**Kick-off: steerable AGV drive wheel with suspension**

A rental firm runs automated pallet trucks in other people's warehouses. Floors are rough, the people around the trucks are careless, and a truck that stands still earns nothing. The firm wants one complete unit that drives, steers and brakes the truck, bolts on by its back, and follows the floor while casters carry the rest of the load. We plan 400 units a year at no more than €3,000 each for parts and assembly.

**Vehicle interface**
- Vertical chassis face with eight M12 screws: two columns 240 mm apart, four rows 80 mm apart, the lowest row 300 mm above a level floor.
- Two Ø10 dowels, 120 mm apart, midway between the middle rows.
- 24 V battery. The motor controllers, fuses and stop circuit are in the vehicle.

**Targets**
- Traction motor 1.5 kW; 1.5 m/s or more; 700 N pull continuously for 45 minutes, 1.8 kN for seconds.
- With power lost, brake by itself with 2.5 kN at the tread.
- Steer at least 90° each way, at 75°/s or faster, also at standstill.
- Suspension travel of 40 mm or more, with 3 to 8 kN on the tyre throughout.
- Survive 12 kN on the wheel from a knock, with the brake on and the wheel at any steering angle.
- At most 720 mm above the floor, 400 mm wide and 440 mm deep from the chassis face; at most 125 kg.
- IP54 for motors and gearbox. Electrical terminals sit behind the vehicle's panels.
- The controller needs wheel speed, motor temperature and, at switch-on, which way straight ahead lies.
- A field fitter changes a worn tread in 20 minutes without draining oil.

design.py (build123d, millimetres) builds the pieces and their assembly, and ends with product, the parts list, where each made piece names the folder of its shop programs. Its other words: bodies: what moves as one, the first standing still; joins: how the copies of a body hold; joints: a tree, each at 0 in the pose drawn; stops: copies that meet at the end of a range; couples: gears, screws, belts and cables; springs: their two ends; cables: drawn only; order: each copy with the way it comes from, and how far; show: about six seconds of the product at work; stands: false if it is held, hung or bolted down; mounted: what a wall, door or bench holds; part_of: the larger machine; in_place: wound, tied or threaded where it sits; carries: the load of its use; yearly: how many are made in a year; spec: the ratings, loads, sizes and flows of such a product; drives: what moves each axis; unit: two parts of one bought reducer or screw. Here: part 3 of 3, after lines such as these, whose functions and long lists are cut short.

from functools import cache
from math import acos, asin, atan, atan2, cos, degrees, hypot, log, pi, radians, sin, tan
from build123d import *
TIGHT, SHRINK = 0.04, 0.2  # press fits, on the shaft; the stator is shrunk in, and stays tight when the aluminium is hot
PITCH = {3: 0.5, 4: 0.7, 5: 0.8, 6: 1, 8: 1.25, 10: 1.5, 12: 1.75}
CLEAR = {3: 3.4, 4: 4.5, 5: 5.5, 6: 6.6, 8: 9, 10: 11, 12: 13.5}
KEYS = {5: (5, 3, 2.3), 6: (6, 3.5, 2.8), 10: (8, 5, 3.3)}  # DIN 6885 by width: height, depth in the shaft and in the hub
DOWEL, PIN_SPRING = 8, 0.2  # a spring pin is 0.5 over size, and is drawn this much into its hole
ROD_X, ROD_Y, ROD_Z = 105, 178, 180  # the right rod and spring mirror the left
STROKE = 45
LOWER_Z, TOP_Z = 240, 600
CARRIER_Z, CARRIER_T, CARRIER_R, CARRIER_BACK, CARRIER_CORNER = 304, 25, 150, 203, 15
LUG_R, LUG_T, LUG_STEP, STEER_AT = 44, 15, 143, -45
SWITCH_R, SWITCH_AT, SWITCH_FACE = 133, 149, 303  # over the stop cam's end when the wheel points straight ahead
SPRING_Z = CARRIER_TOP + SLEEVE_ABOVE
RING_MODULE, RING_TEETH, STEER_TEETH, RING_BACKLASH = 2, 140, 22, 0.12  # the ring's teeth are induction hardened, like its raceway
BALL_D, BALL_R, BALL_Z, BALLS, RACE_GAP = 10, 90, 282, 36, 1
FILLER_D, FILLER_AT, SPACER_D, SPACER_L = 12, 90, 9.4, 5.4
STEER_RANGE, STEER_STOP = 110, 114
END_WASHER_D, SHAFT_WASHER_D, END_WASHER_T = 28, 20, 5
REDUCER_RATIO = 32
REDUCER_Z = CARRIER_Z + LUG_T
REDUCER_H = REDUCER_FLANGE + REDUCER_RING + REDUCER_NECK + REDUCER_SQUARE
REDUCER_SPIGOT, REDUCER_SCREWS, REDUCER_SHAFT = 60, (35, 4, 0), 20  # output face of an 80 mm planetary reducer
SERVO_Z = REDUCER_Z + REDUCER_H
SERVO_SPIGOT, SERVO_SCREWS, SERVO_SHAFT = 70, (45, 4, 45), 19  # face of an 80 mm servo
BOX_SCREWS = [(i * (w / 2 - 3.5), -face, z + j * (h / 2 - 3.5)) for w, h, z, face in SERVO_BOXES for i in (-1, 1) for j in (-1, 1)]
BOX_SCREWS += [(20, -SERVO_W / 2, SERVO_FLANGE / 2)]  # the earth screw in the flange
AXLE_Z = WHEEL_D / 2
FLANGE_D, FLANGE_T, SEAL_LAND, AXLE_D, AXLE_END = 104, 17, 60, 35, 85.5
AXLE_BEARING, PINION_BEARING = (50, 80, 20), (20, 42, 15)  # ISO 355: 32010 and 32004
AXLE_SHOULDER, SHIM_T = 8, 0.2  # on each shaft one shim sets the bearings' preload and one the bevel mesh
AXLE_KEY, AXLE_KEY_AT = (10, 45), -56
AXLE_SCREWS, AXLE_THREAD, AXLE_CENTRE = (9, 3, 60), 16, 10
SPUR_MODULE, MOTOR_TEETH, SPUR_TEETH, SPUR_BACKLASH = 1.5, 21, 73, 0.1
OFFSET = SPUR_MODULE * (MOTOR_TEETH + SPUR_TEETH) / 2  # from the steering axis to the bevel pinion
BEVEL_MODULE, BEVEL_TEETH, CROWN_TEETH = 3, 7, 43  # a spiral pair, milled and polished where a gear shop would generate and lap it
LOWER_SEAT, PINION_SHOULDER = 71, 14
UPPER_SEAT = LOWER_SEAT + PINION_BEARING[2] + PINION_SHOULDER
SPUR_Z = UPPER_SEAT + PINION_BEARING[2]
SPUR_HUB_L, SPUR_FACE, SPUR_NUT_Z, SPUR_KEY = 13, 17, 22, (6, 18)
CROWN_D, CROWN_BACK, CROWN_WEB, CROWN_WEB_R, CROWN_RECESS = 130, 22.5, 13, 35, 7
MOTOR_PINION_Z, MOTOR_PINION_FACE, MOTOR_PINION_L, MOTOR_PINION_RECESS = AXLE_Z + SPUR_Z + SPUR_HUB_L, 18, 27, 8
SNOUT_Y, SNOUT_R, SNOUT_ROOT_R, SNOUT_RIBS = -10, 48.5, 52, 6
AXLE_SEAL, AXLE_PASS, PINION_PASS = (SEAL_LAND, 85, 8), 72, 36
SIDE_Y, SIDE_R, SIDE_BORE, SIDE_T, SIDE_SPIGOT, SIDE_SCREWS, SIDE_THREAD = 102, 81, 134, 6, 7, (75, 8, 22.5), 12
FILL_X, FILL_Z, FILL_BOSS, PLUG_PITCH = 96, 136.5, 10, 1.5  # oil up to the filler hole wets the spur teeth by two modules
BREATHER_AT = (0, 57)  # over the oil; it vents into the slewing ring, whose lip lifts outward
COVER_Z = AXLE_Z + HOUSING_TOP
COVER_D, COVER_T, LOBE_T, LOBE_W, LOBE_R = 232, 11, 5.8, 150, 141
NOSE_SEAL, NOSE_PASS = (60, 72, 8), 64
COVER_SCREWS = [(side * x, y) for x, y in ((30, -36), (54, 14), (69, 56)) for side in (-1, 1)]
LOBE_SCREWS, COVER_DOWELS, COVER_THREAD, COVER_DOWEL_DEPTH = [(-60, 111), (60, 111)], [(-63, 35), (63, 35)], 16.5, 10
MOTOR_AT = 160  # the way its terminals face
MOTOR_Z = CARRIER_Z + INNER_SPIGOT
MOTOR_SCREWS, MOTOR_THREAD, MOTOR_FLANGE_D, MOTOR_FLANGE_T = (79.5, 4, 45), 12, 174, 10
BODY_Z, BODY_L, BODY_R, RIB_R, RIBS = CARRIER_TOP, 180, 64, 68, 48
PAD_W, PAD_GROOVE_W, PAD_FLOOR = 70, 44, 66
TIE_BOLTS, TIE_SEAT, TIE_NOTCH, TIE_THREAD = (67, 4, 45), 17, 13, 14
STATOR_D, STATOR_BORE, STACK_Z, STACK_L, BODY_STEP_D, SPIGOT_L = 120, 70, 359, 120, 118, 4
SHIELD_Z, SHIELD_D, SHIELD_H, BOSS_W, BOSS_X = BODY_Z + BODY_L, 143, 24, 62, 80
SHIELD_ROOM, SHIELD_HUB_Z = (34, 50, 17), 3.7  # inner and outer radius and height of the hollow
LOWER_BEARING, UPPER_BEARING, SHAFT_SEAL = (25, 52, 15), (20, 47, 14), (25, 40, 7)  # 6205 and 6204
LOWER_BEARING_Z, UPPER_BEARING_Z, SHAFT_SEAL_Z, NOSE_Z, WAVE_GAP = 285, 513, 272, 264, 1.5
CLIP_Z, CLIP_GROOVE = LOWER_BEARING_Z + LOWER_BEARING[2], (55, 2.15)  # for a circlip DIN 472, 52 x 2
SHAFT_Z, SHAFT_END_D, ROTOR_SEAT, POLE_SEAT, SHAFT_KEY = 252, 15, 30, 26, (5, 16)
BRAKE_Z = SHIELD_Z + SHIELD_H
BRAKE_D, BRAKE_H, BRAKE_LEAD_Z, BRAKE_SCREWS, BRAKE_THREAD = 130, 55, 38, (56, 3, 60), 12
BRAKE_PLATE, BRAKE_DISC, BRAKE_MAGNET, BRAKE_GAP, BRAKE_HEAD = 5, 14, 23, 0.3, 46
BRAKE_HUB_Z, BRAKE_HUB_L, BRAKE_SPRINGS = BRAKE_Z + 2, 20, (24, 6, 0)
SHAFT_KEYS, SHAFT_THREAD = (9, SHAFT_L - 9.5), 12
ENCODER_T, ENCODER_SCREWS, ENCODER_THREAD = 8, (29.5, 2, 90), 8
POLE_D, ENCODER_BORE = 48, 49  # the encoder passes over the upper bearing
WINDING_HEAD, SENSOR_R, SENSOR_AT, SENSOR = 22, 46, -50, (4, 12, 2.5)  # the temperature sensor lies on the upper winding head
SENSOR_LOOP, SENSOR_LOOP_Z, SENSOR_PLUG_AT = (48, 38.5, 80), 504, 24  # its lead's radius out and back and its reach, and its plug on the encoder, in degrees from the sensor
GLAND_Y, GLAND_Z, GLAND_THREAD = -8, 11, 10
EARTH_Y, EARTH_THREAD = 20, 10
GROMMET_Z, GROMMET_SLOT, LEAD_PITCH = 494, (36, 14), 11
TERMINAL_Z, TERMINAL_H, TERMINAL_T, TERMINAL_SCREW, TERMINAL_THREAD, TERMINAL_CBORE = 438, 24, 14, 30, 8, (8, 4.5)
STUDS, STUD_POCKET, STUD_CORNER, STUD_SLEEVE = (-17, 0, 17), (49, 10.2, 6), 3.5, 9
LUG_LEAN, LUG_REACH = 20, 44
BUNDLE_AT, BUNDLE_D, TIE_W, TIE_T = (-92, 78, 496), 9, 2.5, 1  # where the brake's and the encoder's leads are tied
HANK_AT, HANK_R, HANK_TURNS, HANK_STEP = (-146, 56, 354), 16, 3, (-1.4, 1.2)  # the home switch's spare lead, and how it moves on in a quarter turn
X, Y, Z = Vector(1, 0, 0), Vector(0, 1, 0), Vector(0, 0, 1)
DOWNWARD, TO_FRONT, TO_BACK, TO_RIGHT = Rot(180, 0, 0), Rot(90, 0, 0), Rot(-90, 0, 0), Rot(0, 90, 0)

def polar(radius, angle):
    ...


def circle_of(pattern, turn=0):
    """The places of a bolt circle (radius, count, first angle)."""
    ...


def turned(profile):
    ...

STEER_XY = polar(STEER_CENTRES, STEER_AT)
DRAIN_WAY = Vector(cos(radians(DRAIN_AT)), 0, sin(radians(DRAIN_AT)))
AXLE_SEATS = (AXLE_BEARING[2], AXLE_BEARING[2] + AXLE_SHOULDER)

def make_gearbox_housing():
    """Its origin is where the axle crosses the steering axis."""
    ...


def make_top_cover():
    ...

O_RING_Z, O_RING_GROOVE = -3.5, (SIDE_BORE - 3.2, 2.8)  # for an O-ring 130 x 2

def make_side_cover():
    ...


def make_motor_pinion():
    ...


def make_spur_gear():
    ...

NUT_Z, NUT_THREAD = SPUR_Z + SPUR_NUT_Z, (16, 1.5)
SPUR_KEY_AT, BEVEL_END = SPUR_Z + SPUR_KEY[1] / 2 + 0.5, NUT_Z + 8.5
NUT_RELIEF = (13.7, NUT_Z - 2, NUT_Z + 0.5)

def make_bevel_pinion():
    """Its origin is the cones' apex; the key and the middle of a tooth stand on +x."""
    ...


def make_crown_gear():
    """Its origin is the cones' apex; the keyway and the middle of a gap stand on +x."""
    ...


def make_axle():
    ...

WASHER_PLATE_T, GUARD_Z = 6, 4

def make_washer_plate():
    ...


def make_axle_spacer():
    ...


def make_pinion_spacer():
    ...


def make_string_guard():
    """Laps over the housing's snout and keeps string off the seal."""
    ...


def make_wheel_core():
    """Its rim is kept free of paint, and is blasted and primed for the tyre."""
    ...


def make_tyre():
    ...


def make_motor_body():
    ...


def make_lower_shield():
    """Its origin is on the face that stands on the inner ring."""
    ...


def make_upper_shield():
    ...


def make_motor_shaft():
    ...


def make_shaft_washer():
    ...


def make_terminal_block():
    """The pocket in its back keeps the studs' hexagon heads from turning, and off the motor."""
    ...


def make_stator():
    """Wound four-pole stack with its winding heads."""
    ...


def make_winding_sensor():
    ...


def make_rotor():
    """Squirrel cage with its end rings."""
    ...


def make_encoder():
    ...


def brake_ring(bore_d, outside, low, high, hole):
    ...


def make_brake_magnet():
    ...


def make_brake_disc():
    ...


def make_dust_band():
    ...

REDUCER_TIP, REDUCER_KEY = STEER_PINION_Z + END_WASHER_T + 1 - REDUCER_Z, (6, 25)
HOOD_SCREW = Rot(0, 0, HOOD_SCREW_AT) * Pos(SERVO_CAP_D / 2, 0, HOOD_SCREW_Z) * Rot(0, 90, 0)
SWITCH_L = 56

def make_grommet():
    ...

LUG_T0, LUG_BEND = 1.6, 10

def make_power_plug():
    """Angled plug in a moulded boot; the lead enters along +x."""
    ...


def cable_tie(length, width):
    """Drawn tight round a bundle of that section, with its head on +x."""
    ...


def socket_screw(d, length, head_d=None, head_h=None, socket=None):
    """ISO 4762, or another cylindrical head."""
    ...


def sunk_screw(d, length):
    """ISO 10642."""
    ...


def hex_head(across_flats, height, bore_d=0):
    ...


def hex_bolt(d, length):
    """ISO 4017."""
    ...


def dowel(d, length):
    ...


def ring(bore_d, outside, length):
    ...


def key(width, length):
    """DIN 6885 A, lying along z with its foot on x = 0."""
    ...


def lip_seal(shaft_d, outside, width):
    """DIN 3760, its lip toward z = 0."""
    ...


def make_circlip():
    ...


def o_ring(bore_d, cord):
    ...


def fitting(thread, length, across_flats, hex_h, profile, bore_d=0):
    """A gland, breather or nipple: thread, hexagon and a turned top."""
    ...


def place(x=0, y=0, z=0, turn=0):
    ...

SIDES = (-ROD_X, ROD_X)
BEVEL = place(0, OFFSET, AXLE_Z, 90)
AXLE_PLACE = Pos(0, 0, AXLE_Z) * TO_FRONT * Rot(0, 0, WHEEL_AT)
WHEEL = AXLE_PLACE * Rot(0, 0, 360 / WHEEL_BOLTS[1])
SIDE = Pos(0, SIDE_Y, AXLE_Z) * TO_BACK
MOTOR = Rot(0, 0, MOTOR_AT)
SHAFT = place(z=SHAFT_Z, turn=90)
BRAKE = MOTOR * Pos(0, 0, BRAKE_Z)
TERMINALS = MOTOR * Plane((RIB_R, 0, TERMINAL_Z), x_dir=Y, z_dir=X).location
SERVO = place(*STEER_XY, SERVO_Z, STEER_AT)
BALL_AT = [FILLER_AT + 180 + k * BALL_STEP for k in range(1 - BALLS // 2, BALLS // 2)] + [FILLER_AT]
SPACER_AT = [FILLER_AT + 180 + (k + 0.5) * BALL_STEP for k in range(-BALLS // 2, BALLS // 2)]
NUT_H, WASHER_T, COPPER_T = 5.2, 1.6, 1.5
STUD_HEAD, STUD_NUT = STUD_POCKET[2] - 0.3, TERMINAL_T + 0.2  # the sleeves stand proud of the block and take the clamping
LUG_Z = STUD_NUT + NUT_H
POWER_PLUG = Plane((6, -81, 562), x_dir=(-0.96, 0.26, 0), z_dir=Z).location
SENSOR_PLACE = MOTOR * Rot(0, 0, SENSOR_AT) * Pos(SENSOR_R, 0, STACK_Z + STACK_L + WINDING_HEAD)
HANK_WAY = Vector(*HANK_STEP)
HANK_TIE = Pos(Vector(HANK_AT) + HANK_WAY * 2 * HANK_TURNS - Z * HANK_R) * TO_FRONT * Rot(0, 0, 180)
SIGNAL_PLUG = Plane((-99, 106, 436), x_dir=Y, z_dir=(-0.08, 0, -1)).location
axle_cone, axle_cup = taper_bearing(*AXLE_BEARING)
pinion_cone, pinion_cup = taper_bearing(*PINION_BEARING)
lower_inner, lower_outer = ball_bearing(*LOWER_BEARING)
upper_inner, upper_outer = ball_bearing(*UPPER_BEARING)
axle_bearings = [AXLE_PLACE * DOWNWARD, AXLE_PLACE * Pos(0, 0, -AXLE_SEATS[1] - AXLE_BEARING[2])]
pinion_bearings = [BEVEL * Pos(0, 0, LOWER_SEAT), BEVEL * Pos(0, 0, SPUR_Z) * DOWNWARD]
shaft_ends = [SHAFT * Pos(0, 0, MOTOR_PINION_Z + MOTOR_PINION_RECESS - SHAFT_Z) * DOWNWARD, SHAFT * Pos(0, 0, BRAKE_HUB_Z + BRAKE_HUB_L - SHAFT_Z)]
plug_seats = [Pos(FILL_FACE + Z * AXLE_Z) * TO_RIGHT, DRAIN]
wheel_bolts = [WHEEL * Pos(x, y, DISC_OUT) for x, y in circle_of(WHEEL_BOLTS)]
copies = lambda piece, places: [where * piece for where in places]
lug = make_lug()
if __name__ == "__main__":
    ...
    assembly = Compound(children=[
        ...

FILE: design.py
        Pos(0, 0, AXLE_Z) * make_gearbox_housing(),  # Gearbox housing-1
        Pos(0, 0, COVER_Z) * make_top_cover(),  # Top cover-1
        *copies(sunk_screw(8, 25), [Pos(x, y, COVER_Z + COVER_T) for x, y in COVER_SCREWS]),  # Cover screw
        *copies(sunk_screw(8, 20), [Pos(x, y, COVER_Z + LOBE_T) for x, y in LOBE_SCREWS]),  # Lobe screw
        *copies(dowel(DOWEL, 20), [Pos(x, y, COVER_Z - COVER_DOWEL_DEPTH) for x, y in COVER_DOWELS]),  # Cover dowel
        Pos(0, 0, COVER_Z + COVER_T - NOSE_SEAL[2]) * lip_seal(*NOSE_SEAL),  # Nose seal-1
        SIDE * make_side_cover(),  # Side cover-1
        SIDE * Pos(0, 0, O_RING_Z) * o_ring(130, 2),  # Cover O-ring-1
        *copies(hex_bolt(6, 16), [SIDE * Pos(x, y, SIDE_T) for x, y in circle_of(SIDE_SCREWS)]),  # Side cover bolt
        *copies(ring(12.2, 17, COPPER_T), plug_seats),  # Plug washer
        *copies(socket_screw(12, 12, 17, 3, 6), [seat * Pos(0, 0, COPPER_T) for seat in plug_seats]),  # Oil plug
        Pos(*BREATHER_AT, COVER_Z + COVER_T) * fitting(10, 8, 13, 5, [(12, 5), (12, 12, 2)]),  # Breather-1
        *copies(pinion_cup, pinion_bearings),  # Pinion bearing cup
        *copies(pinion_cone, pinion_bearings),  # Pinion bearing cone
        BEVEL * make_bevel_pinion(),  # Bevel pinion-1
        BEVEL * Pos(0, 0, UPPER_SEAT - PINION_SHOULDER) * make_pinion_spacer(),  # Pinion spacer-1
        *copies(ring(20.1, 28, SHIM_T), [BEVEL * Pos(0, 0, z - SHIM_T) for z in (UPPER_SEAT, LOWER_SEAT)]),  # Pinion shim
        BEVEL * Pos(PINION_BEARING[0] / 2 - KEYS[6][1], 0, SPUR_KEY_AT) * key(*SPUR_KEY),  # Spur key-1
        BEVEL * Pos(0, 0, SPUR_Z) * make_spur_gear(),  # Spur gear-1
        BEVEL * Pos(0, 0, NUT_Z) * hex_head(24, 8, NUT_THREAD[0]),  # Pinion nut-1
        *copies(axle_cup, axle_bearings),  # Axle bearing cup
        *copies(axle_cone, axle_bearings),  # Axle bearing cone
        Pos(0, SNOUT_Y + AXLE_SEAL[2], AXLE_Z) * TO_FRONT * lip_seal(*AXLE_SEAL),  # Axle seal-1
        AXLE_PLACE * make_axle(),  # Axle-1
        AXLE_PLACE * Pos(0, 0, GUARD_Z) * make_string_guard(),  # String guard-1
        AXLE_PLACE * Pos(0, 0, -AXLE_SEATS[1]) * make_axle_spacer(),  # Axle spacer-1
        *copies(ring(50.1, 62, SHIM_T), [AXLE_PLACE * Pos(0, 0, -y - SHIM_T) for y in (AXLE_SEATS[0], AXLE_SEATS[1] + AXLE_BEARING[2])]),  # Axle shim
        AXLE_PLACE * Pos(AXLE_D / 2 - KEYS[10][1], 0, AXLE_KEY_AT) * key(*AXLE_KEY),  # Axle key-1
        AXLE_PLACE * Pos(0, 0, -OFFSET) * make_crown_gear(),  # Crown gear-1
        AXLE_PLACE * Pos(0, 0, CROWN_RECESS - CROWN_BACK - OFFSET) * DOWNWARD * make_washer_plate(),  # Washer plate-1
        *copies(socket_screw(8, 20), [AXLE_PLACE * Pos(x, y, CROWN_RECESS - CROWN_BACK - OFFSET - WASHER_PLATE_T) * DOWNWARD for x, y in circle_of(AXLE_SCREWS)]),  # Axle screw

        WHEEL * make_wheel_core(),  # Wheel core-1
        WHEEL * make_tyre(),  # Tyre-1
        *copies(ring(13, 24, 2.5), wheel_bolts),  # Wheel washer
        *copies(ring(12.2, 21, 2.5), [seat * Pos(0, 0, 2.5) for seat in wheel_bolts]),  # Wheel lock washer
        *copies(hex_bolt(12, 35), [seat * place(z=5, turn=35) for seat in wheel_bolts]),  # Wheel bolt

        MOTOR * Pos(0, 0, MOTOR_Z) * make_lower_shield(),  # Lower shield-1
        MOTOR * Pos(0, 0, BODY_Z) * make_motor_body(),  # Motor body-1
        MOTOR * Pos(0, 0, SHIELD_Z) * make_upper_shield(),  # Upper shield-1
        *copies(turned([(0, -215), (5, -215, 0.5), (5, 0, 0.5), (0, 0)]), [MOTOR * Pos(x, y, BRAKE_Z - 0.5) for x, y in circle_of(TIE_BOLTS)]),  # Tie bolt
        *copies(hex_head(8, 4.7, 5), [MOTOR * Pos(x, y, SHIELD_Z + TIE_SEAT) for x, y in circle_of(TIE_BOLTS)]),  # Tie nut
        *copies(socket_screw(8, 20), [MOTOR * Pos(x, y, MOTOR_Z + MOTOR_FLANGE_T) for x, y in circle_of(MOTOR_SCREWS)]),  # Motor screw
        Pos(0, 0, STACK_Z) * make_stator(),  # Stator-1
        SENSOR_PLACE * make_winding_sensor(),  # Winding sensor-1
        Pos(0, 0, STACK_Z) * make_rotor(),  # Rotor-1
        SHAFT * make_motor_shaft(),  # Motor shaft-1
        Pos(0, 0, SHAFT_SEAL_Z) * lip_seal(*SHAFT_SEAL),  # Shaft seal-1
        Pos(0, 0, LOWER_BEARING_Z) * lower_inner,  # Lower bearing inner-1
        Pos(0, 0, LOWER_BEARING_Z) * lower_outer,  # Lower bearing outer-1
        Pos(0, 0, CLIP_Z) * make_circlip(),  # Bearing circlip-1
        Pos(0, 0, UPPER_BEARING_Z) * upper_inner,  # Upper bearing inner-1
        Pos(0, 0, UPPER_BEARING_Z) * upper_outer,  # Upper bearing outer-1
        Pos(0, 0, UPPER_BEARING_Z + UPPER_BEARING[2]) * ring(39, 46.5, WAVE_GAP),  # Wave washer-1
        *copies(key(*SHAFT_KEY), [SHAFT * Pos(SHAFT_END_D / 2 - KEYS[5][1], 0, z) for z in SHAFT_KEYS]),  # Shaft key
        place(z=MOTOR_PINION_Z, turn=90) * make_motor_pinion(),  # Motor pinion-1
        *copies(make_shaft_washer(), shaft_ends),  # Shaft washer
        *copies(sunk_screw(6, 16), [end * Pos(0, 0, END_WASHER_T) for end in shaft_ends]),  # Shaft screw
        MOTOR * Pos(0, 0, SHIELD_Z + SHIELD_HUB_Z - ENCODER_T) * make_encoder(),  # Encoder-1
        Pos(0, 0, SHIELD_Z + SHIELD_HUB_Z - ENCODER_T) * ring(POLE_SEAT, POLE_D, ENCODER_T - 1),  # Pole ring-1
        *copies(socket_screw(3, 14), [MOTOR * Pos(x, y, SHIELD_Z + SHIELD_HUB_Z - ENCODER_T) * DOWNWARD for x, y in circle_of(ENCODER_SCREWS)]),  # Encoder screw
        MOTOR * Pos(BOSS_X, GLAND_Y, SHIELD_Z + GLAND_Z) * TO_RIGHT * fitting(12, 8, 15, 3.5, [(12, 5.5), (16.7, 5.5), (16.7, 17), (12, 22)], 5),  # Gland-1
        MOTOR * Pos(BOSS_X, EARTH_Y, SHIELD_Z + GLAND_Z) * TO_RIGHT * socket_screw(4, 8, 7.6, 2.2, 2.5),  # Earth screw-1

        BRAKE * brake_ring(44, BRAKE_D + 4, 0, BRAKE_PLATE, CLEAR[6]),  # Brake flange-1
        SHAFT * Pos(0, 0, BRAKE_HUB_Z - SHAFT_Z) * make_brake_disc(),  # Brake disc-1
        BRAKE * brake_ring(34, BRAKE_D - 2, BRAKE_DISC, BRAKE_MAGNET - BRAKE_GAP, 9.5),  # Brake armature-1
        BRAKE * make_brake_magnet(),  # Brake magnet-1
        BRAKE * Pos(0, 0, BRAKE_MAGNET + 1) * ring(62, 94, BRAKE_HEAD - BRAKE_MAGNET - 1),  # Brake coil-1
        *copies(ring(5.5, 8.5, BRAKE_HEAD - BRAKE_MAGNET + BRAKE_GAP), [BRAKE * Pos(x, y, BRAKE_MAGNET - BRAKE_GAP) for x, y in circle_of(BRAKE_SPRINGS)]),  # Brake spring
        BRAKE * make_dust_band(),  # Dust band-1
        BRAKE * Pos(0, 0, BRAKE_H) * turned([(0, 0), (30, 0), (30, -6), (34.6, -6, 0.8), (34.6, 0), (40, 0), (40, 1.5, 0.5), (0, 1.5)]),  # Brake cap-1
        *copies(socket_screw(6, 55), [BRAKE * Pos(x, y, BRAKE_HEAD) for x, y in circle_of(BRAKE_SCREWS)]),  # Brake screw

        TERMINALS * make_terminal_block(),  # Terminal block-1
        *copies(socket_screw(4, 16), [TERMINALS * Pos(x, 0, TERMINAL_T - TERMINAL_CBORE[1]) for x in (-TERMINAL_SCREW, TERMINAL_SCREW)]),  # Terminal screw
        *copies(hex_bolt(6, 35), [TERMINALS * Pos(x, 0, STUD_HEAD) * DOWNWARD for x in STUDS]),  # Stud
        *copies(ring(6.2, STUD_SLEEVE + TIGHT, STUD_NUT - STUD_HEAD), [TERMINALS * Pos(x, 0, STUD_HEAD) for x in STUDS]),  # Stud sleeve
        *copies(hex_head(10, NUT_H, 6), [TERMINALS * Pos(x, 0, z) for z in (STUD_NUT, LUG_Z + LUG_T0 + WASHER_T, LUG_Z + LUG_T0 + 2 * WASHER_T + NUT_H) for x in STUDS]),  # Stud nut
        *copies(ring(6.4, 12, WASHER_T), [TERMINALS * Pos(x, 0, z) for z in (LUG_Z + LUG_T0, LUG_Z + LUG_T0 + WASHER_T + NUT_H) for x in STUDS]),  # Stud washer
        TERMINALS * Pos(STUDS[0], 0, LUG_Z) * lug,  # Lug U-1
        TERMINALS * Pos(STUDS[1], 0, LUG_Z) * lug,  # Lug V-1
        TERMINALS * Pos(STUDS[2], 0, LUG_Z) * lug,  # Lug W-1
        TERMINALS * Pos(0, GROMMET_Z - TERMINAL_Z, PAD_FLOOR - RIB_R) * make_grommet(),  # Grommet-1
        POWER_PLUG * make_power_plug(),  # Servo plug-1
        SIGNAL_PLUG * turned([(0, 0), (15, 0), (19, 14), (19, 38), (21, 38), (21, 56, 1), (16, 56), (16, 46), (0, 46)]),  # Signal plug-1
        place(*BUNDLE_AT, 160) * Rot(0, -20, 0) * cable_tie(BUNDLE_D, BUNDLE_D),  # Bundle tie-1
        HANK_TIE * cable_tie(15.7, 4.5),  # Hank tie-1
    ])


# ================================================================ product
def each(name, last, first=1):
    return [f"{name}-{k}" for k in range(first, last + 1)]


def one(*names):
    return [f"{name}-1" for name in names]


def made(name, material, finish, **more):
    return name, {"folder": name.lower().replace(" ", "_"), "material": material, "finish": finish, **more}


def bought(name, what, finish=None, material=None, grams=None, **more):
    known = {"finish": finish, "material": material, "grams": grams}
    return name, {"bought": what, **{k: v for k, v in known.items() if v}, **more}


def thread(male, d, start, end, pitch=None):
    return {"male": male, "d": d, "pitch": pitch or PITCH[d], "from": list(start), "to": list(end)}


def put(names, way=None, travel=60):
    step = {"put": one(names) if isinstance(names, str) and names[0] != "@" else [names] if isinstance(names, str) else names}
    return step if way is None else {**step, "from": list(way), "travel": travel}


def group(name, *steps):
    return {"group": name, "steps": list(steps)}


def fed_in(name, angle):
    """A ball or spacer goes in at the filler hole and is pushed round the race."""
    return {"put": [name], "turn": {"at": [0, 0, BALL_Z], "axis": [0, 0, 1], "angle": (FILLER_AT - angle + 180) % 360 - 180}, "path": [[*polar(-35, FILLER_AT), 0], [0, 0, 40]]}


def cable(d, finish, *points):
    return {"d": d, "finish": finish, "through": [["carrier", list(p), list(Vector(way).normalized())] for p, way in points]}


def on(where, point, way):
    """A point and a direction of a placed piece, in the product's frame."""
    at = (where * Pos(point)).position
    return at, (where * Pos(Vector(point) + Vector(way))).position - at


def phase_lead(k):
    lean, x = Vector(0, cos(radians(LUG_LEAN)), sin(radians(LUG_LEAN))), (k - 1) * LEAD_PITCH
    mouth = Vector(STUDS[k], LUG_BEND, LUG_Z + LUG_T0 / 2) + lean * (LUG_REACH - LUG_BEND)
    return cable(7, "#e8e2d0 plastic", on(TERMINALS, (x, GROMMET_Z - TERMINAL_Z, -13), Z), on(TERMINALS, (x, GROMMET_Z - TERMINAL_Z, 10), Z), on(TERMINALS, mouth, -lean))


def sensor_lead():
    """Its slack lies in a loop on the winding head, so that it is plugged in and out with the upper shield lifted off the shaft."""
    out, back, reach = SENSOR_LOOP
    middle, bend, encoder = (out + back) / 2, (out - back) / 2, SHIELD_ROOM[0]
    at = lambda angle, radius, way, z=SENSOR_LOOP_Z: on(MOTOR * Rot(0, 0, SENSOR_AT + angle), (radius, 0, z), way)
    return cable(1.5, "white plastic", on(SENSOR_PLACE, (0, SENSOR[1] / 2, SENSOR[2] / 2), Y), at(reach / 2, out, Y), at(reach, out, Y),
                 at(reach + degrees(bend / middle), middle, -X), at(reach, back, -Y),
                 at(SENSOR_PLUG_AT + degrees(bend / encoder), back, -Y, SHIELD_Z - 1), at(SENSOR_PLUG_AT, back - bend - 1, -X, SHIELD_Z - 1))


def hank():
    """The home switch's spare lead, coiled by the spring."""
    quarters = [(k, sin(k * pi / 2), cos(k * pi / 2)) for k in range(1, 4 * HANK_TURNS + 2)]
    return [(Vector(HANK_AT) + HANK_WAY * k + Vector(0, s, c) * HANK_R, (-0.06, c, -s)) for k, s, c in quarters]


def in_bundle(angle):
    """One of the three strands that pass the tie."""
    return Vector(BUNDLE_AT) + Vector(polar(BUNDLE_D / 2 - 2.1, angle)), (-0.3, 0.1, -1)


SPARE_LOOP = [((-98, 76, 462), -Z), ((-85, 77, 448), X), ((-72, 78, 462), Z), ((-64, 79, 498), Z), ((-76, 79, 511), -X)]  # of the motor encoder's lead
LEAD_END, LEAD_WAY = Vector(-166, 92, 318), Vector(-0.3, 0.6, -0.7)
BLACK, STEEL = "#1c1e22 paint", "steel"
YELLOW_ZINC = "#d8d2a8 paint"  # plated and yellow passivated
REDUCER_UNIT = f"planetary reducer 80 mm, two stages, {REDUCER_RATIO}:1"
SERVO_UNIT = "servo motor 80 mm, 24 V 400 W 3000 rpm, with encoder, IP65"
BRAKE_UNIT = "spring-applied brake 16 N m, 24 V 25 W"
MOTOR_UNIT = "induction motor stator and rotor 120 x 120, 24 V 1500 W 78 A 3000 rpm, S2 60 min"
ENCODER_UNIT = "magnetic ring encoder, 64 pulses, two channels, 5 V"

LOWER_BEARING_UNIT = "ball bearing 6205-2Z C3, 25x52x15, greased for life to 150 C"
UPPER_BEARING_UNIT = "ball bearing 6204-2Z C3, 20x47x14, greased for life to 150 C"
OUTWARD = Vector(*polar(1, MOTOR_AT))
RACE_ORDER = sorted([*zip(each("Ball", BALLS), BALL_AT), *zip(each("Ball spacer", BALLS), SPACER_AT)], key=lambda c: -abs((FILLER_AT - c[1] + 180) % 360 - 180))
BRAKE_PARTS = one("Brake flange", "Brake disc", "Brake armature", "Brake magnet", "Brake coil", "Dust band") + each("Brake spring", 6)
LUGS = one("Lug U", "Lug V", "Lug W")

product = {
    "name": "AGV drive wheel with suspension",
    "yearly": 400,
    "part_of": "automated guided vehicle",
    "stands": False,
    "mounted": ["Back plate-1"],
    "pieces": dict([
        made("Back plate", "mild steel S235", BLACK),
        made("Top block", "mild steel S235", BLACK),
        made("Lower block", "mild steel S235", BLACK),
        made("Spring seat", "steel C45", "blackened steel"),
        made("Rod cap", "steel C45", "blackened steel"),
        made("Spring", "spring steel", "#77736c paint"),
        made("Carrier plate", "mild steel S235", BLACK, threads=[thread(False, 12, (*polar(SWITCH_R, SWITCH_AT), CARRIER_T), (*polar(SWITCH_R, SWITCH_AT), 0), 1)]),
        made("Rod sleeve", "structural steel S355", BLACK),
        made("Guide rod", "alloy steel 42CrMo4", "chrome"),
        made("Inner ring", "alloy steel 42CrMo4", "blackened steel"),
        made("Filler plug", "alloy steel 42CrMo4", STEEL),
        made("Ring gear", "alloy steel 42CrMo4", "blackened steel"),
        made("Stop cam", "structural steel S355", "blackened steel"),
        made("Steering pinion", "case-hardening steel 16MnCr5", "blackened steel"),
        made("End washer", "steel C45", "blackened steel"),
        made("Steering guard", "mild steel S235", BLACK),
        made("Gearbox housing", "cast iron", BLACK),
        made("Top cover", "mild steel S235", BLACK, threads=[thread(False, 10, (*BREATHER_AT, COVER_T), (*BREATHER_AT, 0), 1)]),
        made("Side cover", "cast iron", BLACK),
        made("Bevel pinion", "case-hardening steel 16MnCr5", STEEL, threads=[thread(True, NUT_THREAD[0], (0, 0, BEVEL_END), (0, 0, NUT_RELIEF[2]), NUT_THREAD[1])]),
        made("Pinion spacer", "steel C45", STEEL),
        made("Spur gear", "case-hardening steel 16MnCr5", STEEL),
        made("Axle", "alloy steel 42CrMo4", "blackened steel"),
        made("String guard", "mild steel S235", "zinc steel"),
        made("Axle spacer", "steel C45", STEEL),
        made("Crown gear", "case-hardening steel 16MnCr5", STEEL),
        made("Washer plate", "steel C45", STEEL),
        made("Wheel core", "cast iron", "#2a2f36 paint"),
        made("Tyre", "rubber", "#d9772b rubber"),
        made("Lower shield", "aluminium 6061-T6", BLACK),
        made("Motor body", "aluminium 6063-T6", "aluminium"),
        made("Upper shield", "aluminium 6061-T6", BLACK),
        made("Motor shaft", "alloy steel 42CrMo4", STEEL),
        made("Motor pinion", "case-hardening steel 16MnCr5", STEEL),
        made("Shaft washer", "steel C45", "blackened steel"),
        made("Terminal block", "phenolic laminate", "black plastic"),

        bought("Block screw", "ISO4762 M10x25", "blackened steel"),
        bought("Block dowel", "ISO2338 8x30"),
        bought("Upper bush", "PTFE-lined wrapped bush ISO 3547 25x28x20", "bronze", STEEL),
        bought("Lower bush", "PTFE-lined wrapped bush ISO 3547 30x34x40", "bronze", STEEL),
        bought("Wiper", "steel-cased rod wiper 30x40x7", "black rubber", "rubber NBR"),
        bought("Stop washer", "polyurethane damping washer for guide pillars 26x42x7, 90 Shore A", "black rubber", "TPU"),
        bought("Rod screw", "ISO10642 M10x25", "blackened steel"),
        bought("Cross pin", "slotted spring pin ISO 8752 8x45", "blackened steel", "spring steel"),
        bought("Side pin", "ISO2338 12x60", "chrome"),
        bought("Carrier screw", "ISO4762 M10x35", "blackened steel"),
        bought("Stop screw", "low-head cap screw DIN 7984 M12x20", "zinc steel", STEEL, threads=[thread(True, 12, (0, 0, 0), (0, 0, -20))]),
        bought("Home switch", "inductive proximity switch M12, 24 V, flush, 4 mm range, IP67", "nickel", "brass", 30, threads=[thread(True, 12, (0, 0, 2.5), (0, 0, SWITCH_L), 1)]),
        bought("Switch nut", "sensor lock nut M12x1", "nickel", "brass", threads=[thread(False, 12, (0, 0, 0), (0, 0, 4), 1)]),
        bought("Grease nipple", "long grease nipple DIN 71412 M6", "zinc steel", STEEL, threads=[thread(True, 6, (0, 0, 0), (0, 0, -7))]),
        bought("Filler pin", "ISO2338 4x20"),
        bought("Ball", f"BALL {BALL_D}"),
        bought("Ball spacer", "slewing ring ball spacer for 10 mm balls", "white plastic", "PA6"),
        bought("Lip ring", "slewing ring lip seal 234 x 3", "black rubber", "rubber NBR"),
        bought("Ring screw", "ISO4762 M8x18", "blackened steel"),  # set with sealing threadlocker: two of their holes open over the oil
        bought("Cam dowel", "ISO2338 6x20"),
        bought("Cam screw", "ISO4762 M5x16", "blackened steel"),
        bought("Reducer flange", REDUCER_UNIT, "aluminium", "aluminium", 300, threads=[thread(False, 6, (x, y, 0), (x, y, 11)) for x, y in circle_of(REDUCER_SCREWS)]),
        bought("Reducer ring", REDUCER_UNIT, "blackened steel", STEEL, 950),
        bought("Reducer adapter", REDUCER_UNIT, "aluminium", "aluminium", 450, threads=[thread(False, 5, (x, y, REDUCER_H), (x, y, REDUCER_H - 11)) for x, y in circle_of(SERVO_SCREWS)]),
        bought("Reducer output", REDUCER_UNIT, STEEL, STEEL, 950, threads=[thread(False, 6, (0, 0, REDUCER_TIP), (0, 0, REDUCER_TIP + 15))]),
        bought("Reducer input", REDUCER_UNIT, STEEL, STEEL, 180),
        bought("Adapter cap", "sealing cap for a 12 mm bore", "black rubber", "rubber NBR"),
        bought("Reducer screw", "ISO4762 M6x16", "blackened steel"),
        bought("Steering key", "parallel key DIN 6885 A 6x6x25", STEEL, STEEL),
        bought("End screw", "ISO10642 M6x16", "blackened steel"),
        bought("Guard screw", "ISO4762 M5x10", "blackened steel"),
        bought("Servo", SERVO_UNIT, "#17181b paint", "aluminium", 1800,
               threads=[*[thread(False, 3, (x, y, z), (x, y + 8, z)) for x, y, z in BOX_SCREWS], thread(False, 3, HOOD_SCREW.position, (HOOD_SCREW * Pos(0, 0, -8)).position)]),
        bought("Servo rotor", SERVO_UNIT, STEEL, STEEL, 600),
        bought("Rating plate", SERVO_UNIT, "aluminium", "aluminium", 2),
        bought("Servo screw", "ISO4762 M5x16", "zinc steel"),
        bought("Box screw", "ISO7380 M3x6", "zinc steel"),
        bought("Cover screw", "ISO10642 M8x25"),
        bought("Lobe screw", "ISO10642 M8x20"),
        bought("Cover dowel", "ISO2338 8x20"),
        bought("Nose seal", "radial shaft seal DIN 3760 60x72x8", "black rubber", "rubber NBR"),
        bought("Cover O-ring", "ORING 130x2", material="rubber NBR"),
        bought("Side cover bolt", "ISO4017 M6x16", "blackened steel"),
        bought("Plug washer", "copper sealing washer DIN 7603 12x17x1.5", "copper", "copper"),
        bought("Oil plug", "magnetic oil plug DIN 908 M12x1.5", "blackened steel", STEEL, threads=[thread(True, 12, (0, 0, 0), (0, 0, -12), PLUG_PITCH)]),
        bought("Breather", "gearbox breather M10x1", "brass", "brass", threads=[thread(True, 10, (0, 0, 0), (0, 0, -8), 1)]),
        bought("Pinion bearing cup", "tapered roller bearing 32004, 20x42x15", STEEL, STEEL, 35),
        bought("Pinion bearing cone", "tapered roller bearing 32004, 20x42x15", STEEL, STEEL, 62),
        bought("Pinion shim", "shim washer DIN 988 20x28x0.2", STEEL, STEEL),
        bought("Spur key", "parallel key DIN 6885 A 6x6x18", STEEL, STEEL),
        bought("Pinion nut", "ISO4035 M16x1.5"),  # set with threadlocker
        bought("Axle bearing cup", "tapered roller bearing 32010, 50x80x20", STEEL, STEEL, 130),
        bought("Axle bearing cone", "tapered roller bearing 32010, 50x80x20", STEEL, STEEL, 240),
        bought("Axle seal", "radial shaft seal DIN 3760 60x85x8", "black rubber", "rubber NBR"),
        bought("Axle shim", "shim washer DIN 988 50x62x0.2", STEEL, STEEL),
        bought("Axle key", "parallel key DIN 6885 A 10x8x45", STEEL, STEEL),
        bought("Axle screw", "ISO4762 M8x20"),  # set with threadlocker
        bought("Wheel washer", "ISO7089 M12", YELLOW_ZINC),
        bought("Wheel lock washer", "lock washer DIN 127 M12", YELLOW_ZINC, STEEL),
        bought("Wheel bolt", "ISO4017 M12x35", YELLOW_ZINC),
        bought("Tie bolt", "ROD M5x215", "blackened steel"),
        bought("Tie nut", "ISO4032 M5", "blackened steel"),
        bought("Motor screw", "ISO4762 M8x20", "blackened steel"),
        bought("Stator", MOTOR_UNIT, "copper", STEEL, 7200),
        bought("Winding sensor", "potted winding temperature sensor PT1000, with lead and plug", "white plastic", "PBT-GF30"),
        bought("Rotor", MOTOR_UNIT, STEEL, STEEL, 2700),
        bought("Shaft seal", "radial shaft seal DIN 3760 25x40x7", "black rubber", "rubber NBR"),
        bought("Lower bearing inner", LOWER_BEARING_UNIT, STEEL, STEEL),
        bought("Lower bearing outer", LOWER_BEARING_UNIT, STEEL, STEEL),
        bought("Bearing circlip", "internal circlip DIN 472 52x2", "blackened steel", "spring steel", flexible=True),
        bought("Upper bearing inner", UPPER_BEARING_UNIT, STEEL, STEEL),
        bought("Upper bearing outer", UPPER_BEARING_UNIT, STEEL, STEEL),
        bought("Wave washer", "wave washer 39x46.5 for a 47 mm bearing", STEEL, "spring steel", flexible=True),
        bought("Shaft key", "parallel key DIN 6885 A 5x5x16", STEEL, STEEL),
        bought("Shaft screw", "ISO10642 M6x16"),
        bought("Encoder", ENCODER_UNIT, "black plastic", "PA6-GF30", 30),
        bought("Pole ring", ENCODER_UNIT, "dark grey plastic", STEEL, 60),
        bought("Encoder screw", "ISO4762 M3x14"),
        bought("Gland", "GLAND M12", "black plastic"),
        bought("Earth screw", "ISO7380 M4x8", "zinc steel"),
        bought("Brake flange", BRAKE_UNIT, STEEL, STEEL, 470),
        bought("Brake disc", BRAKE_UNIT, "dark grey plastic", STEEL, 210),
        bought("Brake armature", BRAKE_UNIT, STEEL, STEEL, 780),
        bought("Brake magnet", BRAKE_UNIT, "zinc steel", STEEL, 2200),
        bought("Brake coil", BRAKE_UNIT, "copper", "copper", 450),
        bought("Brake spring", BRAKE_UNIT, STEEL, STEEL, 3),
        bought("Dust band", BRAKE_UNIT, "black rubber", "rubber NBR", 25),
        bought("Brake cap", "sealing cap for a 34 mm bore", "black rubber", "rubber NBR"),
        bought("Brake screw", "ISO4762 M6x55", "zinc steel"),
        bought("Terminal screw", "ISO4762 M4x16", "blackened steel"),
        bought("Stud", "ISO4017 M6x35", "brass", "brass"),
        bought("Stud sleeve", "knurled compression limiter 6.2x9x8.5", "brass", "brass"),
        bought("Stud nut", "ISO4032 M6", "brass", "brass"),
        bought("Stud washer", "ISO7089 M6", "brass", "brass"),
        bought("Lug U", "insulated ring terminal 16 mm2 M6, yellow", "#e3cf3a plastic", "copper", 12),
        bought("Lug V", "insulated ring terminal 16 mm2 M6, green", "#1f6b5a plastic", "copper", 12),
        bought("Lug W", "insulated ring terminal 16 mm2 M6, red", "#e8525a plastic", "copper", 12),
        bought("Grommet", "three-hole cable grommet 36x14", "black rubber", "rubber NBR"),
        bought("Servo plug", "keyed angled power plug, 3 poles, 60 A", "black plastic", "PA6", 40),
        bought("Signal plug", "keyed signal plug, 19 poles, 2 A", "black plastic", "PA6", 30),
        bought("Bundle tie", "cable tie 2.5x100", "white plastic", "PA6"),
        bought("Hank tie", "cable tie 2.5x150", "white plastic", "PA6"),
    ]),
    "bodies": {
        "frame": one("Back plate", "Top block", "Lower block") + each("Block screw", 8) + each("Block dowel", 4) + each("Upper bush", 2) + each("Lower bush", 2) + each("Wiper", 2)
        + each("Stop washer", 4) + each("Spring seat", 2) + each("Spring", 2),
        "carrier": one("Carrier plate", "Side pin", "Stop screw", "Home switch", "Switch nut", "Grease nipple", "Inner ring", "Filler plug", "Filler pin", "Reducer flange", "Reducer ring", "Reducer adapter", "Adapter cap",
                       "Servo", "Rating plate", "Lower shield", "Motor body", "Upper shield", "Stator", "Shaft seal", "Lower bearing outer", "Bearing circlip", "Upper bearing outer", "Wave washer", "Encoder", "Gland",
                       "Brake flange", "Brake armature", "Brake magnet", "Brake coil", "Dust band", "Brake cap", "Terminal block", "Grommet", "Servo plug", "Signal plug",
                       "Winding sensor", "Earth screw", "Bundle tie", "Hank tie", "Steering guard") + LUGS + each("Rod cap", 2) + each("Rod screw", 2)
        + each("Rod sleeve", 2) + each("Guide rod", 2) + each("Cross pin", 2) + each("Carrier screw", 6) + each("Ball", BALLS) + each("Ball spacer", BALLS) + each("Reducer screw", 4)
        + each("Servo screw", 4) + each("Box screw", 10) + each("Guard screw", 4) + each("Tie bolt", 4) + each("Tie nut", 4) + each("Motor screw", 4) + each("Encoder screw", 2) + each("Brake spring", 6) + each("Brake screw", 3)
        + each("Terminal screw", 2) + each("Stud", 3) + each("Stud sleeve", 3) + each("Stud nut", 9) + each("Stud washer", 6),
        # The top cover lies on liquid sealant; the housing holds SAE 80W-90 up to the filler hole.
        "gearbox": one("Gearbox housing", "Ring gear", "Lip ring", "Top cover", "Nose seal", "Side cover", "Cover O-ring", "Breather", "Axle seal", "Stop cam") + each("Ring screw", 12)
        + each("Cam dowel", 2) + each("Cam screw", 4) + each("Cover screw", 6) + each("Lobe screw", 2) + each("Cover dowel", 2) + each("Side cover bolt", 8) + each("Plug washer", 2) + each("Oil plug", 2)
        + each("Pinion bearing cup", 2) + each("Axle bearing cup", 2),
        "wheel": one("Axle", "String guard", "Axle spacer", "Axle key", "Crown gear", "Washer plate", "Wheel core", "Tyre") + each("Axle shim", 2) + each("Axle bearing cone", 2) + each("Axle screw", 3)
        + each("Wheel washer", 5) + each("Wheel lock washer", 5) + each("Wheel bolt", 5),
        "bevel shaft": one("Bevel pinion", "Pinion spacer", "Spur key", "Spur gear", "Pinion nut") + each("Pinion shim", 2) + each("Pinion bearing cone", 2),
        "rotor": one("Motor shaft", "Rotor", "Lower bearing inner", "Upper bearing inner", "Motor pinion", "Pole ring", "Brake disc") + each("Shaft key", 2) + each("Shaft washer", 2) + each("Shaft screw", 2),
        "steering pinion": one("Reducer output", "Steering key", "Steering pinion", "End washer", "End screw"),
        "servo rotor": one("Servo rotor", "Reducer input"),
    },
    # Dowels (m6), bearing rings and seals are drawn at their nominal size and bring their own interference.
    "joins": [
        *[[f"Upper bush-{k}", "Top block-1", "press"] for k in (1, 2)],
        *[[f"{piece}-{k}", "Lower block-1", "press"] for piece in ("Lower bush", "Wiper") for k in (1, 2)],
        *[[f"Block dowel-{k}", "Lower block-1" if k < 3 else "Top block-1", "press"] for k in (1, 2, 3, 4)],
        *[[f"Rod sleeve-{k}", "Carrier plate-1", "weld"] for k in (1, 2)],  # MAG all round on both faces: the grooves are filled, under fillets of 5 mm that narrow along the plate's back edge
        *[[f"Cross pin-{k}", f"{piece}-{k}", "press"] for k in (1, 2) for piece in ("Rod sleeve", "Guide rod")],
        *[[f"Cam dowel-{k}", "Ring gear-1", "press"] for k in (1, 2)],
        *[[f"Cover dowel-{k}", "Gearbox housing-1", "press"] for k in (1, 2)],
        *[[f"{kind} bearing cup-{k}", "Gearbox housing-1", "press"] for kind in ("Pinion", "Axle") for k in (1, 2)],
        ["Axle bearing cone-2", "Crown gear-1", "press"],
        *[[*one(a, b), "press"] for a, b in (
            ("Side pin", "Carrier plate"), ("Filler pin", "Inner ring"), ("Filler pin", "Filler plug"), ("Nose seal", "Top cover"), ("Axle seal", "Gearbox housing"),
            ("Axle bearing cone", "Axle"), ("Pinion bearing cone", "Bevel pinion"), ("Adapter cap", "Reducer adapter"),
            ("String guard", "Axle"), ("Stator", "Motor body"), ("Rotor", "Motor shaft"), ("Shaft seal", "Lower shield"), ("Lower bearing inner", "Motor shaft"),
            ("Upper bearing inner", "Motor shaft"), ("Grommet", "Motor body"), ("Brake cap", "Brake magnet"))],
        *[[sleeve, "Terminal block-1", "press"] for sleeve in each("Stud sleeve", 3)],
        ["Servo rotor-1", "Reducer input-1", "press"],
        ["Lip ring-1", "Ring gear-1", "glue"],
        ["Pole ring-1", "Motor shaft-1", "glue"],
        ["Winding sensor-1", "Stator-1", "glue"],
        ["Bearing circlip-1", "Lower shield-1", "snap"],
        ["Tyre-1", "Wheel core-1", "overmould"],
    ],
    "joints": [
        {"name": "suspension", "type": "slide", "on": "frame", "moves": "carrier", "at": [0, ROD_Y, CARRIER_Z], "axis": [0, 0, 1], "range": [0, STROKE]},
        {"name": "steering", "type": "hinge", "on": "carrier", "moves": "gearbox", "at": [0, 0, BALL_Z], "axis": [0, 0, 1], "range": [-STEER_RANGE, STEER_RANGE]},
        {"name": "traction", "type": "hinge", "on": "gearbox", "moves": "wheel", "at": [0, 0, AXLE_Z], "axis": [0, 1, 0]},
        {"name": "bevel shaft", "type": "hinge", "on": "gearbox", "moves": "bevel shaft", "at": [0, OFFSET, AXLE_Z + UPPER_SEAT], "axis": [0, 0, 1]},
        {"name": "motor", "type": "hinge", "on": "gearbox", "moves": "rotor", "at": [0, 0, STACK_Z], "axis": [0, 0, 1]},  # it runs in the carrier's shields, on the steering axis; its angle counts from the gearbox
        {"name": "steering pinion", "type": "hinge", "on": "carrier", "moves": "steering pinion", "at": [*STEER_XY, REDUCER_Z], "axis": [0, 0, 1]},
        {"name": "servo", "type": "hinge", "on": "carrier", "moves": "servo rotor", "at": [*STEER_XY, SERVO_Z], "axis": [0, 0, 1]},
    ],
    "stops": [
        {"joint": "suspension", "at": 0, "between": ["Rod cap-1", "Stop washer-3"]},
        {"joint": "suspension", "at": STROKE, "between": ["Guide rod-1", "Spring seat-1"]},
    ],
    "couples": [
        {"follows": "bevel shaft", "drive": "traction", "ratio": -CROWN_TEETH / BEVEL_TEETH, "between": one("Bevel pinion", "Crown gear")},
        {"follows": "motor", "drive": "bevel shaft", "ratio": -SPUR_TEETH / MOTOR_TEETH, "between": one("Motor pinion", "Spur gear")},
        {"follows": "steering pinion", "drive": "steering", "ratio": -RING_TEETH / STEER_TEETH, "between": one("Steering pinion", "Ring gear")},
        {"follows": "servo", "drive": "steering pinion", "ratio": REDUCER_RATIO, "between": one("Reducer input", "Reducer output"), "unit": True},
    ],
    "drives": [
        {"joint": "steering", "by": one("Servo", "Servo rotor"), "rated": 220, "peak": 550, "speed": 88},
        {"joint": "traction", "by": one("Stator", "Rotor"), "rated": 94, "peak": 235, "speed": 840, "brake": True, "with": "steering"},
    ],
    "springs": [{"copy": f"Spring-{k + 1}", "from": ["carrier", [x, ROD_Y, SPRING_Z]], "to": ["frame", [x, ROD_Y, TOP_Z]]} for k, x in enumerate(SIDES)],
    # The drives, fuse, contactor and stop button are the vehicle's; its stop takes the torque off both drives and the 24 V off the brake.
    # 24 V, 78 A, 195 A for seconds, three phases from the traction drive: the vehicle's lugs are clamped to the motor's through a brass nut on each stud,
    #     then the winding's own three 16 mm2 tails in glass sleeving, which are formed once.
    # 24 V, 21 A, 53 A for seconds, three phases from the steering drive: 60 A servo plug, 3 x 4 mm2 lead, servo's power box.
    # 24 V, 1 A from the traction drive's brake output: signal plug, two-core lead, brake coil.
    # 5 V, 0.2 A from the drives' encoder inputs: signal plug, one shielded lead to each encoder.
    # 1 mA from the traction drive's temperature input, which derates at 130 C and cuts out at 150 C: two cores of the motor encoder's lead, a plug on the encoder, winding sensor.
    # 24 V, 0.02 A from the steering drive's home input: three-core lead, home switch.
    "cables": [
        *[phase_lead(k) for k in range(3)],
        cable(10, "black rubber", on(SERVO, (0, -46, 75.5), Z), on(SERVO, (0, -47, 100), Z), ((50, -118, 574), (-0.7, 0.7, -0.05)), on(POWER_PLUG, (0, 0, 0), X)),
        cable(4.5, "black rubber", on(SERVO, (-9, -37, 101), (-0.6, -0.4, -0.7)), on(SERVO, (-42, -42, 83), (-1, 0.3, -0.1)), ((72, -42, 523), (0.4, 1, 0)), ((66, 50, 510), (-0.6, 1, -0.2)),
              ((-50, 108, 490), (-1, 0, -0.3)), on(SIGNAL_PLUG, (0, 4, 0), Z)),
        cable(4, "black rubber", on(BRAKE, (47, 0, BRAKE_LEAD_Z), X), on(BRAKE, (66, 0, BRAKE_LEAD_Z), X), ((-81, 70, 527), (-0.3, 0.5, -1)), in_bundle(130), ((-100, 94, 464), (-0.1, 0.4, -1)), on(SIGNAL_PLUG, (-3, -3, 0), Z)),
        cable(4, "black rubber", on(MOTOR, (SHIELD_ROOM[0] - 1, GLAND_Y, SHIELD_Z - 1), (1, 0, 0.6)), on(MOTOR, (54, GLAND_Y, SHIELD_Z + GLAND_Z), X), on(MOTOR, (BOSS_X + 22, GLAND_Y, SHIELD_Z + GLAND_Z), X),
              ((-100, 62, 521), (0.4, 1, -0.3)), in_bundle(250), *SPARE_LOOP, in_bundle(10), ((-93, 96, 464), (0, 0.5, -1)), on(SIGNAL_PLUG, (3, -3, 0), Z)),
        sensor_lead(),
        cable(4.5, "#d8dadc plastic", ((*polar(SWITCH_R, SWITCH_AT), SWITCH_FACE + SWITCH_L + 4), Z), ((-131, 71, 380), (-1, 0.14, 0)), *hank(), (LEAD_END, LEAD_WAY)),
        *[cable(1.5, finish, (LEAD_END, LEAD_WAY), (LEAD_END + end, end)) for finish, end in (("blue plastic", Vector(-8, 18, -5)), ("brown plastic", Vector(-9, 17, -9)), ("black plastic", Vector(-10, 14, -14)))],
    ],
    "order": [
        put("Gearbox housing"),
        {"put": ["Pinion bearing cup-1"], "path": [[0, 0, -28], [0, 80, 0]]}, put(["Pinion bearing cup-2"], Z),  # a bolt through their passage draws both cups in
        group("bevel pinion", put("Bevel pinion"), put(["Pinion shim-2"], Z, 80), put("Pinion bearing cone", Z, 80), put("Pinion spacer", Z, 80), put("Pinion shim", Z)),
        {"put": ["@bevel pinion"], "path": [[0, 0, -85], [0, 80, 0]]}, put(["Pinion bearing cone-2"], Z),
        {"put": ["Spur key-1"], "path": [[0, 5, 0], [0, 0, 40]]},
        put("Spur gear", Z), put("Pinion nut", Z, 30),
        put(["Axle bearing cup-1", "Axle bearing cone-1"], -Y), put("Axle seal", -Y, 30), put(["Axle bearing cup-2"], Y, 100),
        group("axle", put("Axle"), put("String guard", Y, 130), put("Axle key", on(AXLE_PLACE, (0, 0, 0), X)[1], 20)), put("@axle", -Y, 130),  # against a sleeve on the cone
        put("Axle shim", Y, 100), put("Axle spacer", Y, 100),
        group("crown gear", put("Crown gear"), put(["Axle shim-2"], -Y, 30), put(["Axle bearing cone-2"], -Y, 30)), put("@crown gear", Y, 100), put("Washer plate", Y, 40), put(each("Axle screw", 3), Y, 50),
        group("side cover", put("Side cover"), put("Cover O-ring", -Y, 20)), put("@side cover", Y, 30), put(each("Side cover bolt", 8), Y, 30),
        put("Plug washer", X, 20), put("Oil plug", X, 30), put(["Plug washer-2"], DRAIN_WAY, 20), put(["Oil plug-2"], DRAIN_WAY, 20),
        put(each("Cover dowel", 2), Z, 30), put("Top cover", Z, 30), put(each("Cover screw", 6) + each("Lobe screw", 2), Z, 40), put("Nose seal", Z, 20), put("Breather", Z, 20),
        group("slewing ring", put("Ring gear"), put("Lip ring", Z, 20), put("Inner ring", Z, 40), *[fed_in(*c) for c in RACE_ORDER],
              {"put": ["Filler plug-1"], "path": [[*polar(-30, FILLER_AT), 0], [0, 0, 40]]}, put("Filler pin", -Z, 30),
              put(each("Cam dowel", 2), Z, 30), put("Stop cam", Z, 30), put(each("Cam screw", 4), Z, 30)),
        put("@slewing ring", Z, 40), put(each("Ring screw", 12), Z, 60),
        group("carrier", put("Carrier plate"), put(each("Rod sleeve", 2), Z), put("Side pin", -X, 40), put("Stop screw", -Z, 40),
              put(one("Reducer flange", "Reducer ring", "Reducer adapter", "Reducer output", "Reducer input"), Z, 80), put(each("Reducer screw", 4), -Z, 30),
              put("Steering key", polar(1, STEER_AT) + (0,), 20), put("Steering pinion", -Z), put("End washer", -Z, 20), put("End screw", -Z, 30),
              put("Steering guard", -Z), put(each("Guard screw", 4), -Z, 30),
              put(one("Servo", "Servo rotor", "Rating plate"), Z), put(each("Servo screw", 4), Z, 130), put(each("Box screw", 9), on(SERVO, (0, 0, 0), -Y)[1], 20),
              put(["Box screw-10"], on(SERVO * HOOD_SCREW, (0, 0, 0), Z)[1], 20), put("Adapter cap", on(SERVO, (0, 0, 0), -X)[1], 10)),
        put("@carrier", Z, 80), put(each("Carrier screw", 6), Z, 50), put("Grease nipple", Z, 50),
        group("motor",
              put("Lower shield"), put(one("Lower bearing inner", "Lower bearing outer"), Z), put("Bearing circlip", Z, 40),
              group("rotor", put("Motor shaft"), put("Rotor", Z, 220), put("Pole ring", Z, 70), put(one("Upper bearing inner", "Upper bearing outer"), Z, 70),
                    put(each("Shaft key", 2), Y, 12)),
              put("@rotor", Z, 100), put("Shaft seal", -Z, 40),
              group("stator", put("Motor body"), put("Stator", Z, 190), put("Winding sensor", Z, 20), put("Grommet", OUTWARD, 20),
                    group("terminals", put("Terminal block"), put(each("Stud sleeve", 3), OUTWARD, 20), put(each("Stud", 3), -OUTWARD, 50), put(each("Stud nut", 3), OUTWARD, 40)),
                    put("@terminals", OUTWARD, 30), put(each("Terminal screw", 2), OUTWARD, 50), put(LUGS, OUTWARD, 40), put(each("Stud washer", 3), OUTWARD, 30),
                    put(each("Stud nut", 6, 4), OUTWARD, 30), put(each("Stud washer", 6, 4), OUTWARD, 30), put(each("Stud nut", 9, 7), OUTWARD, 30)), put("@stator", Z, 240),
              group("upper shield", put("Upper shield"), put("Wave washer", -Z, 40), put("Encoder", -Z, 30),
                    put(each("Encoder screw", 2), -Z, 30), put("Gland", OUTWARD, 20), put("Earth screw", OUTWARD, 20)), put("@upper shield", Z, 70),
              put(each("Tie bolt", 4), Z, 230), put(each("Tie nut", 4), Z, 20),
              put("Motor pinion", -Z, 40), put("Shaft washer", -Z, 20), put("Shaft screw", -Z, 30),
              put(BRAKE_PARTS, Z, 40), put(each("Brake screw", 3), Z, 80), put(["Shaft washer-2"], Z, 50), put(["Shaft screw-2"], Z), put("Brake cap", Z, 20)),
        put("@motor", Z, 120), put(each("Motor screw", 4), Z, 300),
        put("Home switch", Z, 50), put("Switch nut", Z, 50),
        put(each("Guide rod", 2), -Z, 400), put("Cross pin", -X), put(["Cross pin-2"], X), put(each("Spring", 2), Z, 310), put(each("Spring seat", 2), Z), put(each("Stop washer", 2), Z),
        group("top block", put("Top block"), put(each("Upper bush", 2), -Z), put(each("Block dowel", 4, 3), Y, 30)), put("@top block", Z, 70),  # by the draw bolt
        put(each("Stop washer", 4, 3), Z, 30), put(each("Rod cap", 2), Z, 30), put(each("Rod screw", 2), Z, 40),
        group("lower block", put("Lower block"), put(each("Lower bush", 2), Z), put(each("Wiper", 2), -Z, 20), put(each("Block dowel", 2), Y, 30)), put("@lower block", -Z, 130),
        put("Back plate", Y, 40), put(each("Block screw", 8), Y, 50),
        group("wheel", put("Wheel core"), {"put": ["Tyre-1"], "in_place": "poured"}), put("@wheel", -Y, 100),
        put(each("Wheel washer", 5), -Y, 20), put(each("Wheel lock washer", 5), -Y, 20), put(each("Wheel bolt", 5), -Y, 50),
        put("Servo plug", Z, 50), put("Signal plug", -X, 100), {"put": one("Bundle tie", "Hank tie"), "in_place": "tied"},
    ],
    "show": [
        {"move": {"traction": 360}, "seconds": 1.5},
        {"move": {"traction": 720, "steering": 90}, "seconds": 1.5},
        {"move": {"traction": 900, "suspension": 40}, "seconds": 0.8},
        {"move": {"traction": 1080, "suspension": 0}, "seconds": 0.8},
        {"move": {"traction": 1440, "steering": -60}, "seconds": 1.8},
        {"move": {"traction": 1800, "steering": 0}, "seconds": 1.2},
    ],
    "carries": [{"on": ["Tyre-1"], "newtons": 12000, "way": [0, 0, 1]}],  # the structural load, with the stop washers behind the springs
    "spec": {"grams": 118000, "volts": 24, "watts": 1500, "ip": 54,
             "loads": [{"joint": "steering", "newton_metres": 550}, {"joint": "traction", "newton_metres": 370}]},  # the servo's peak, and the brake
}
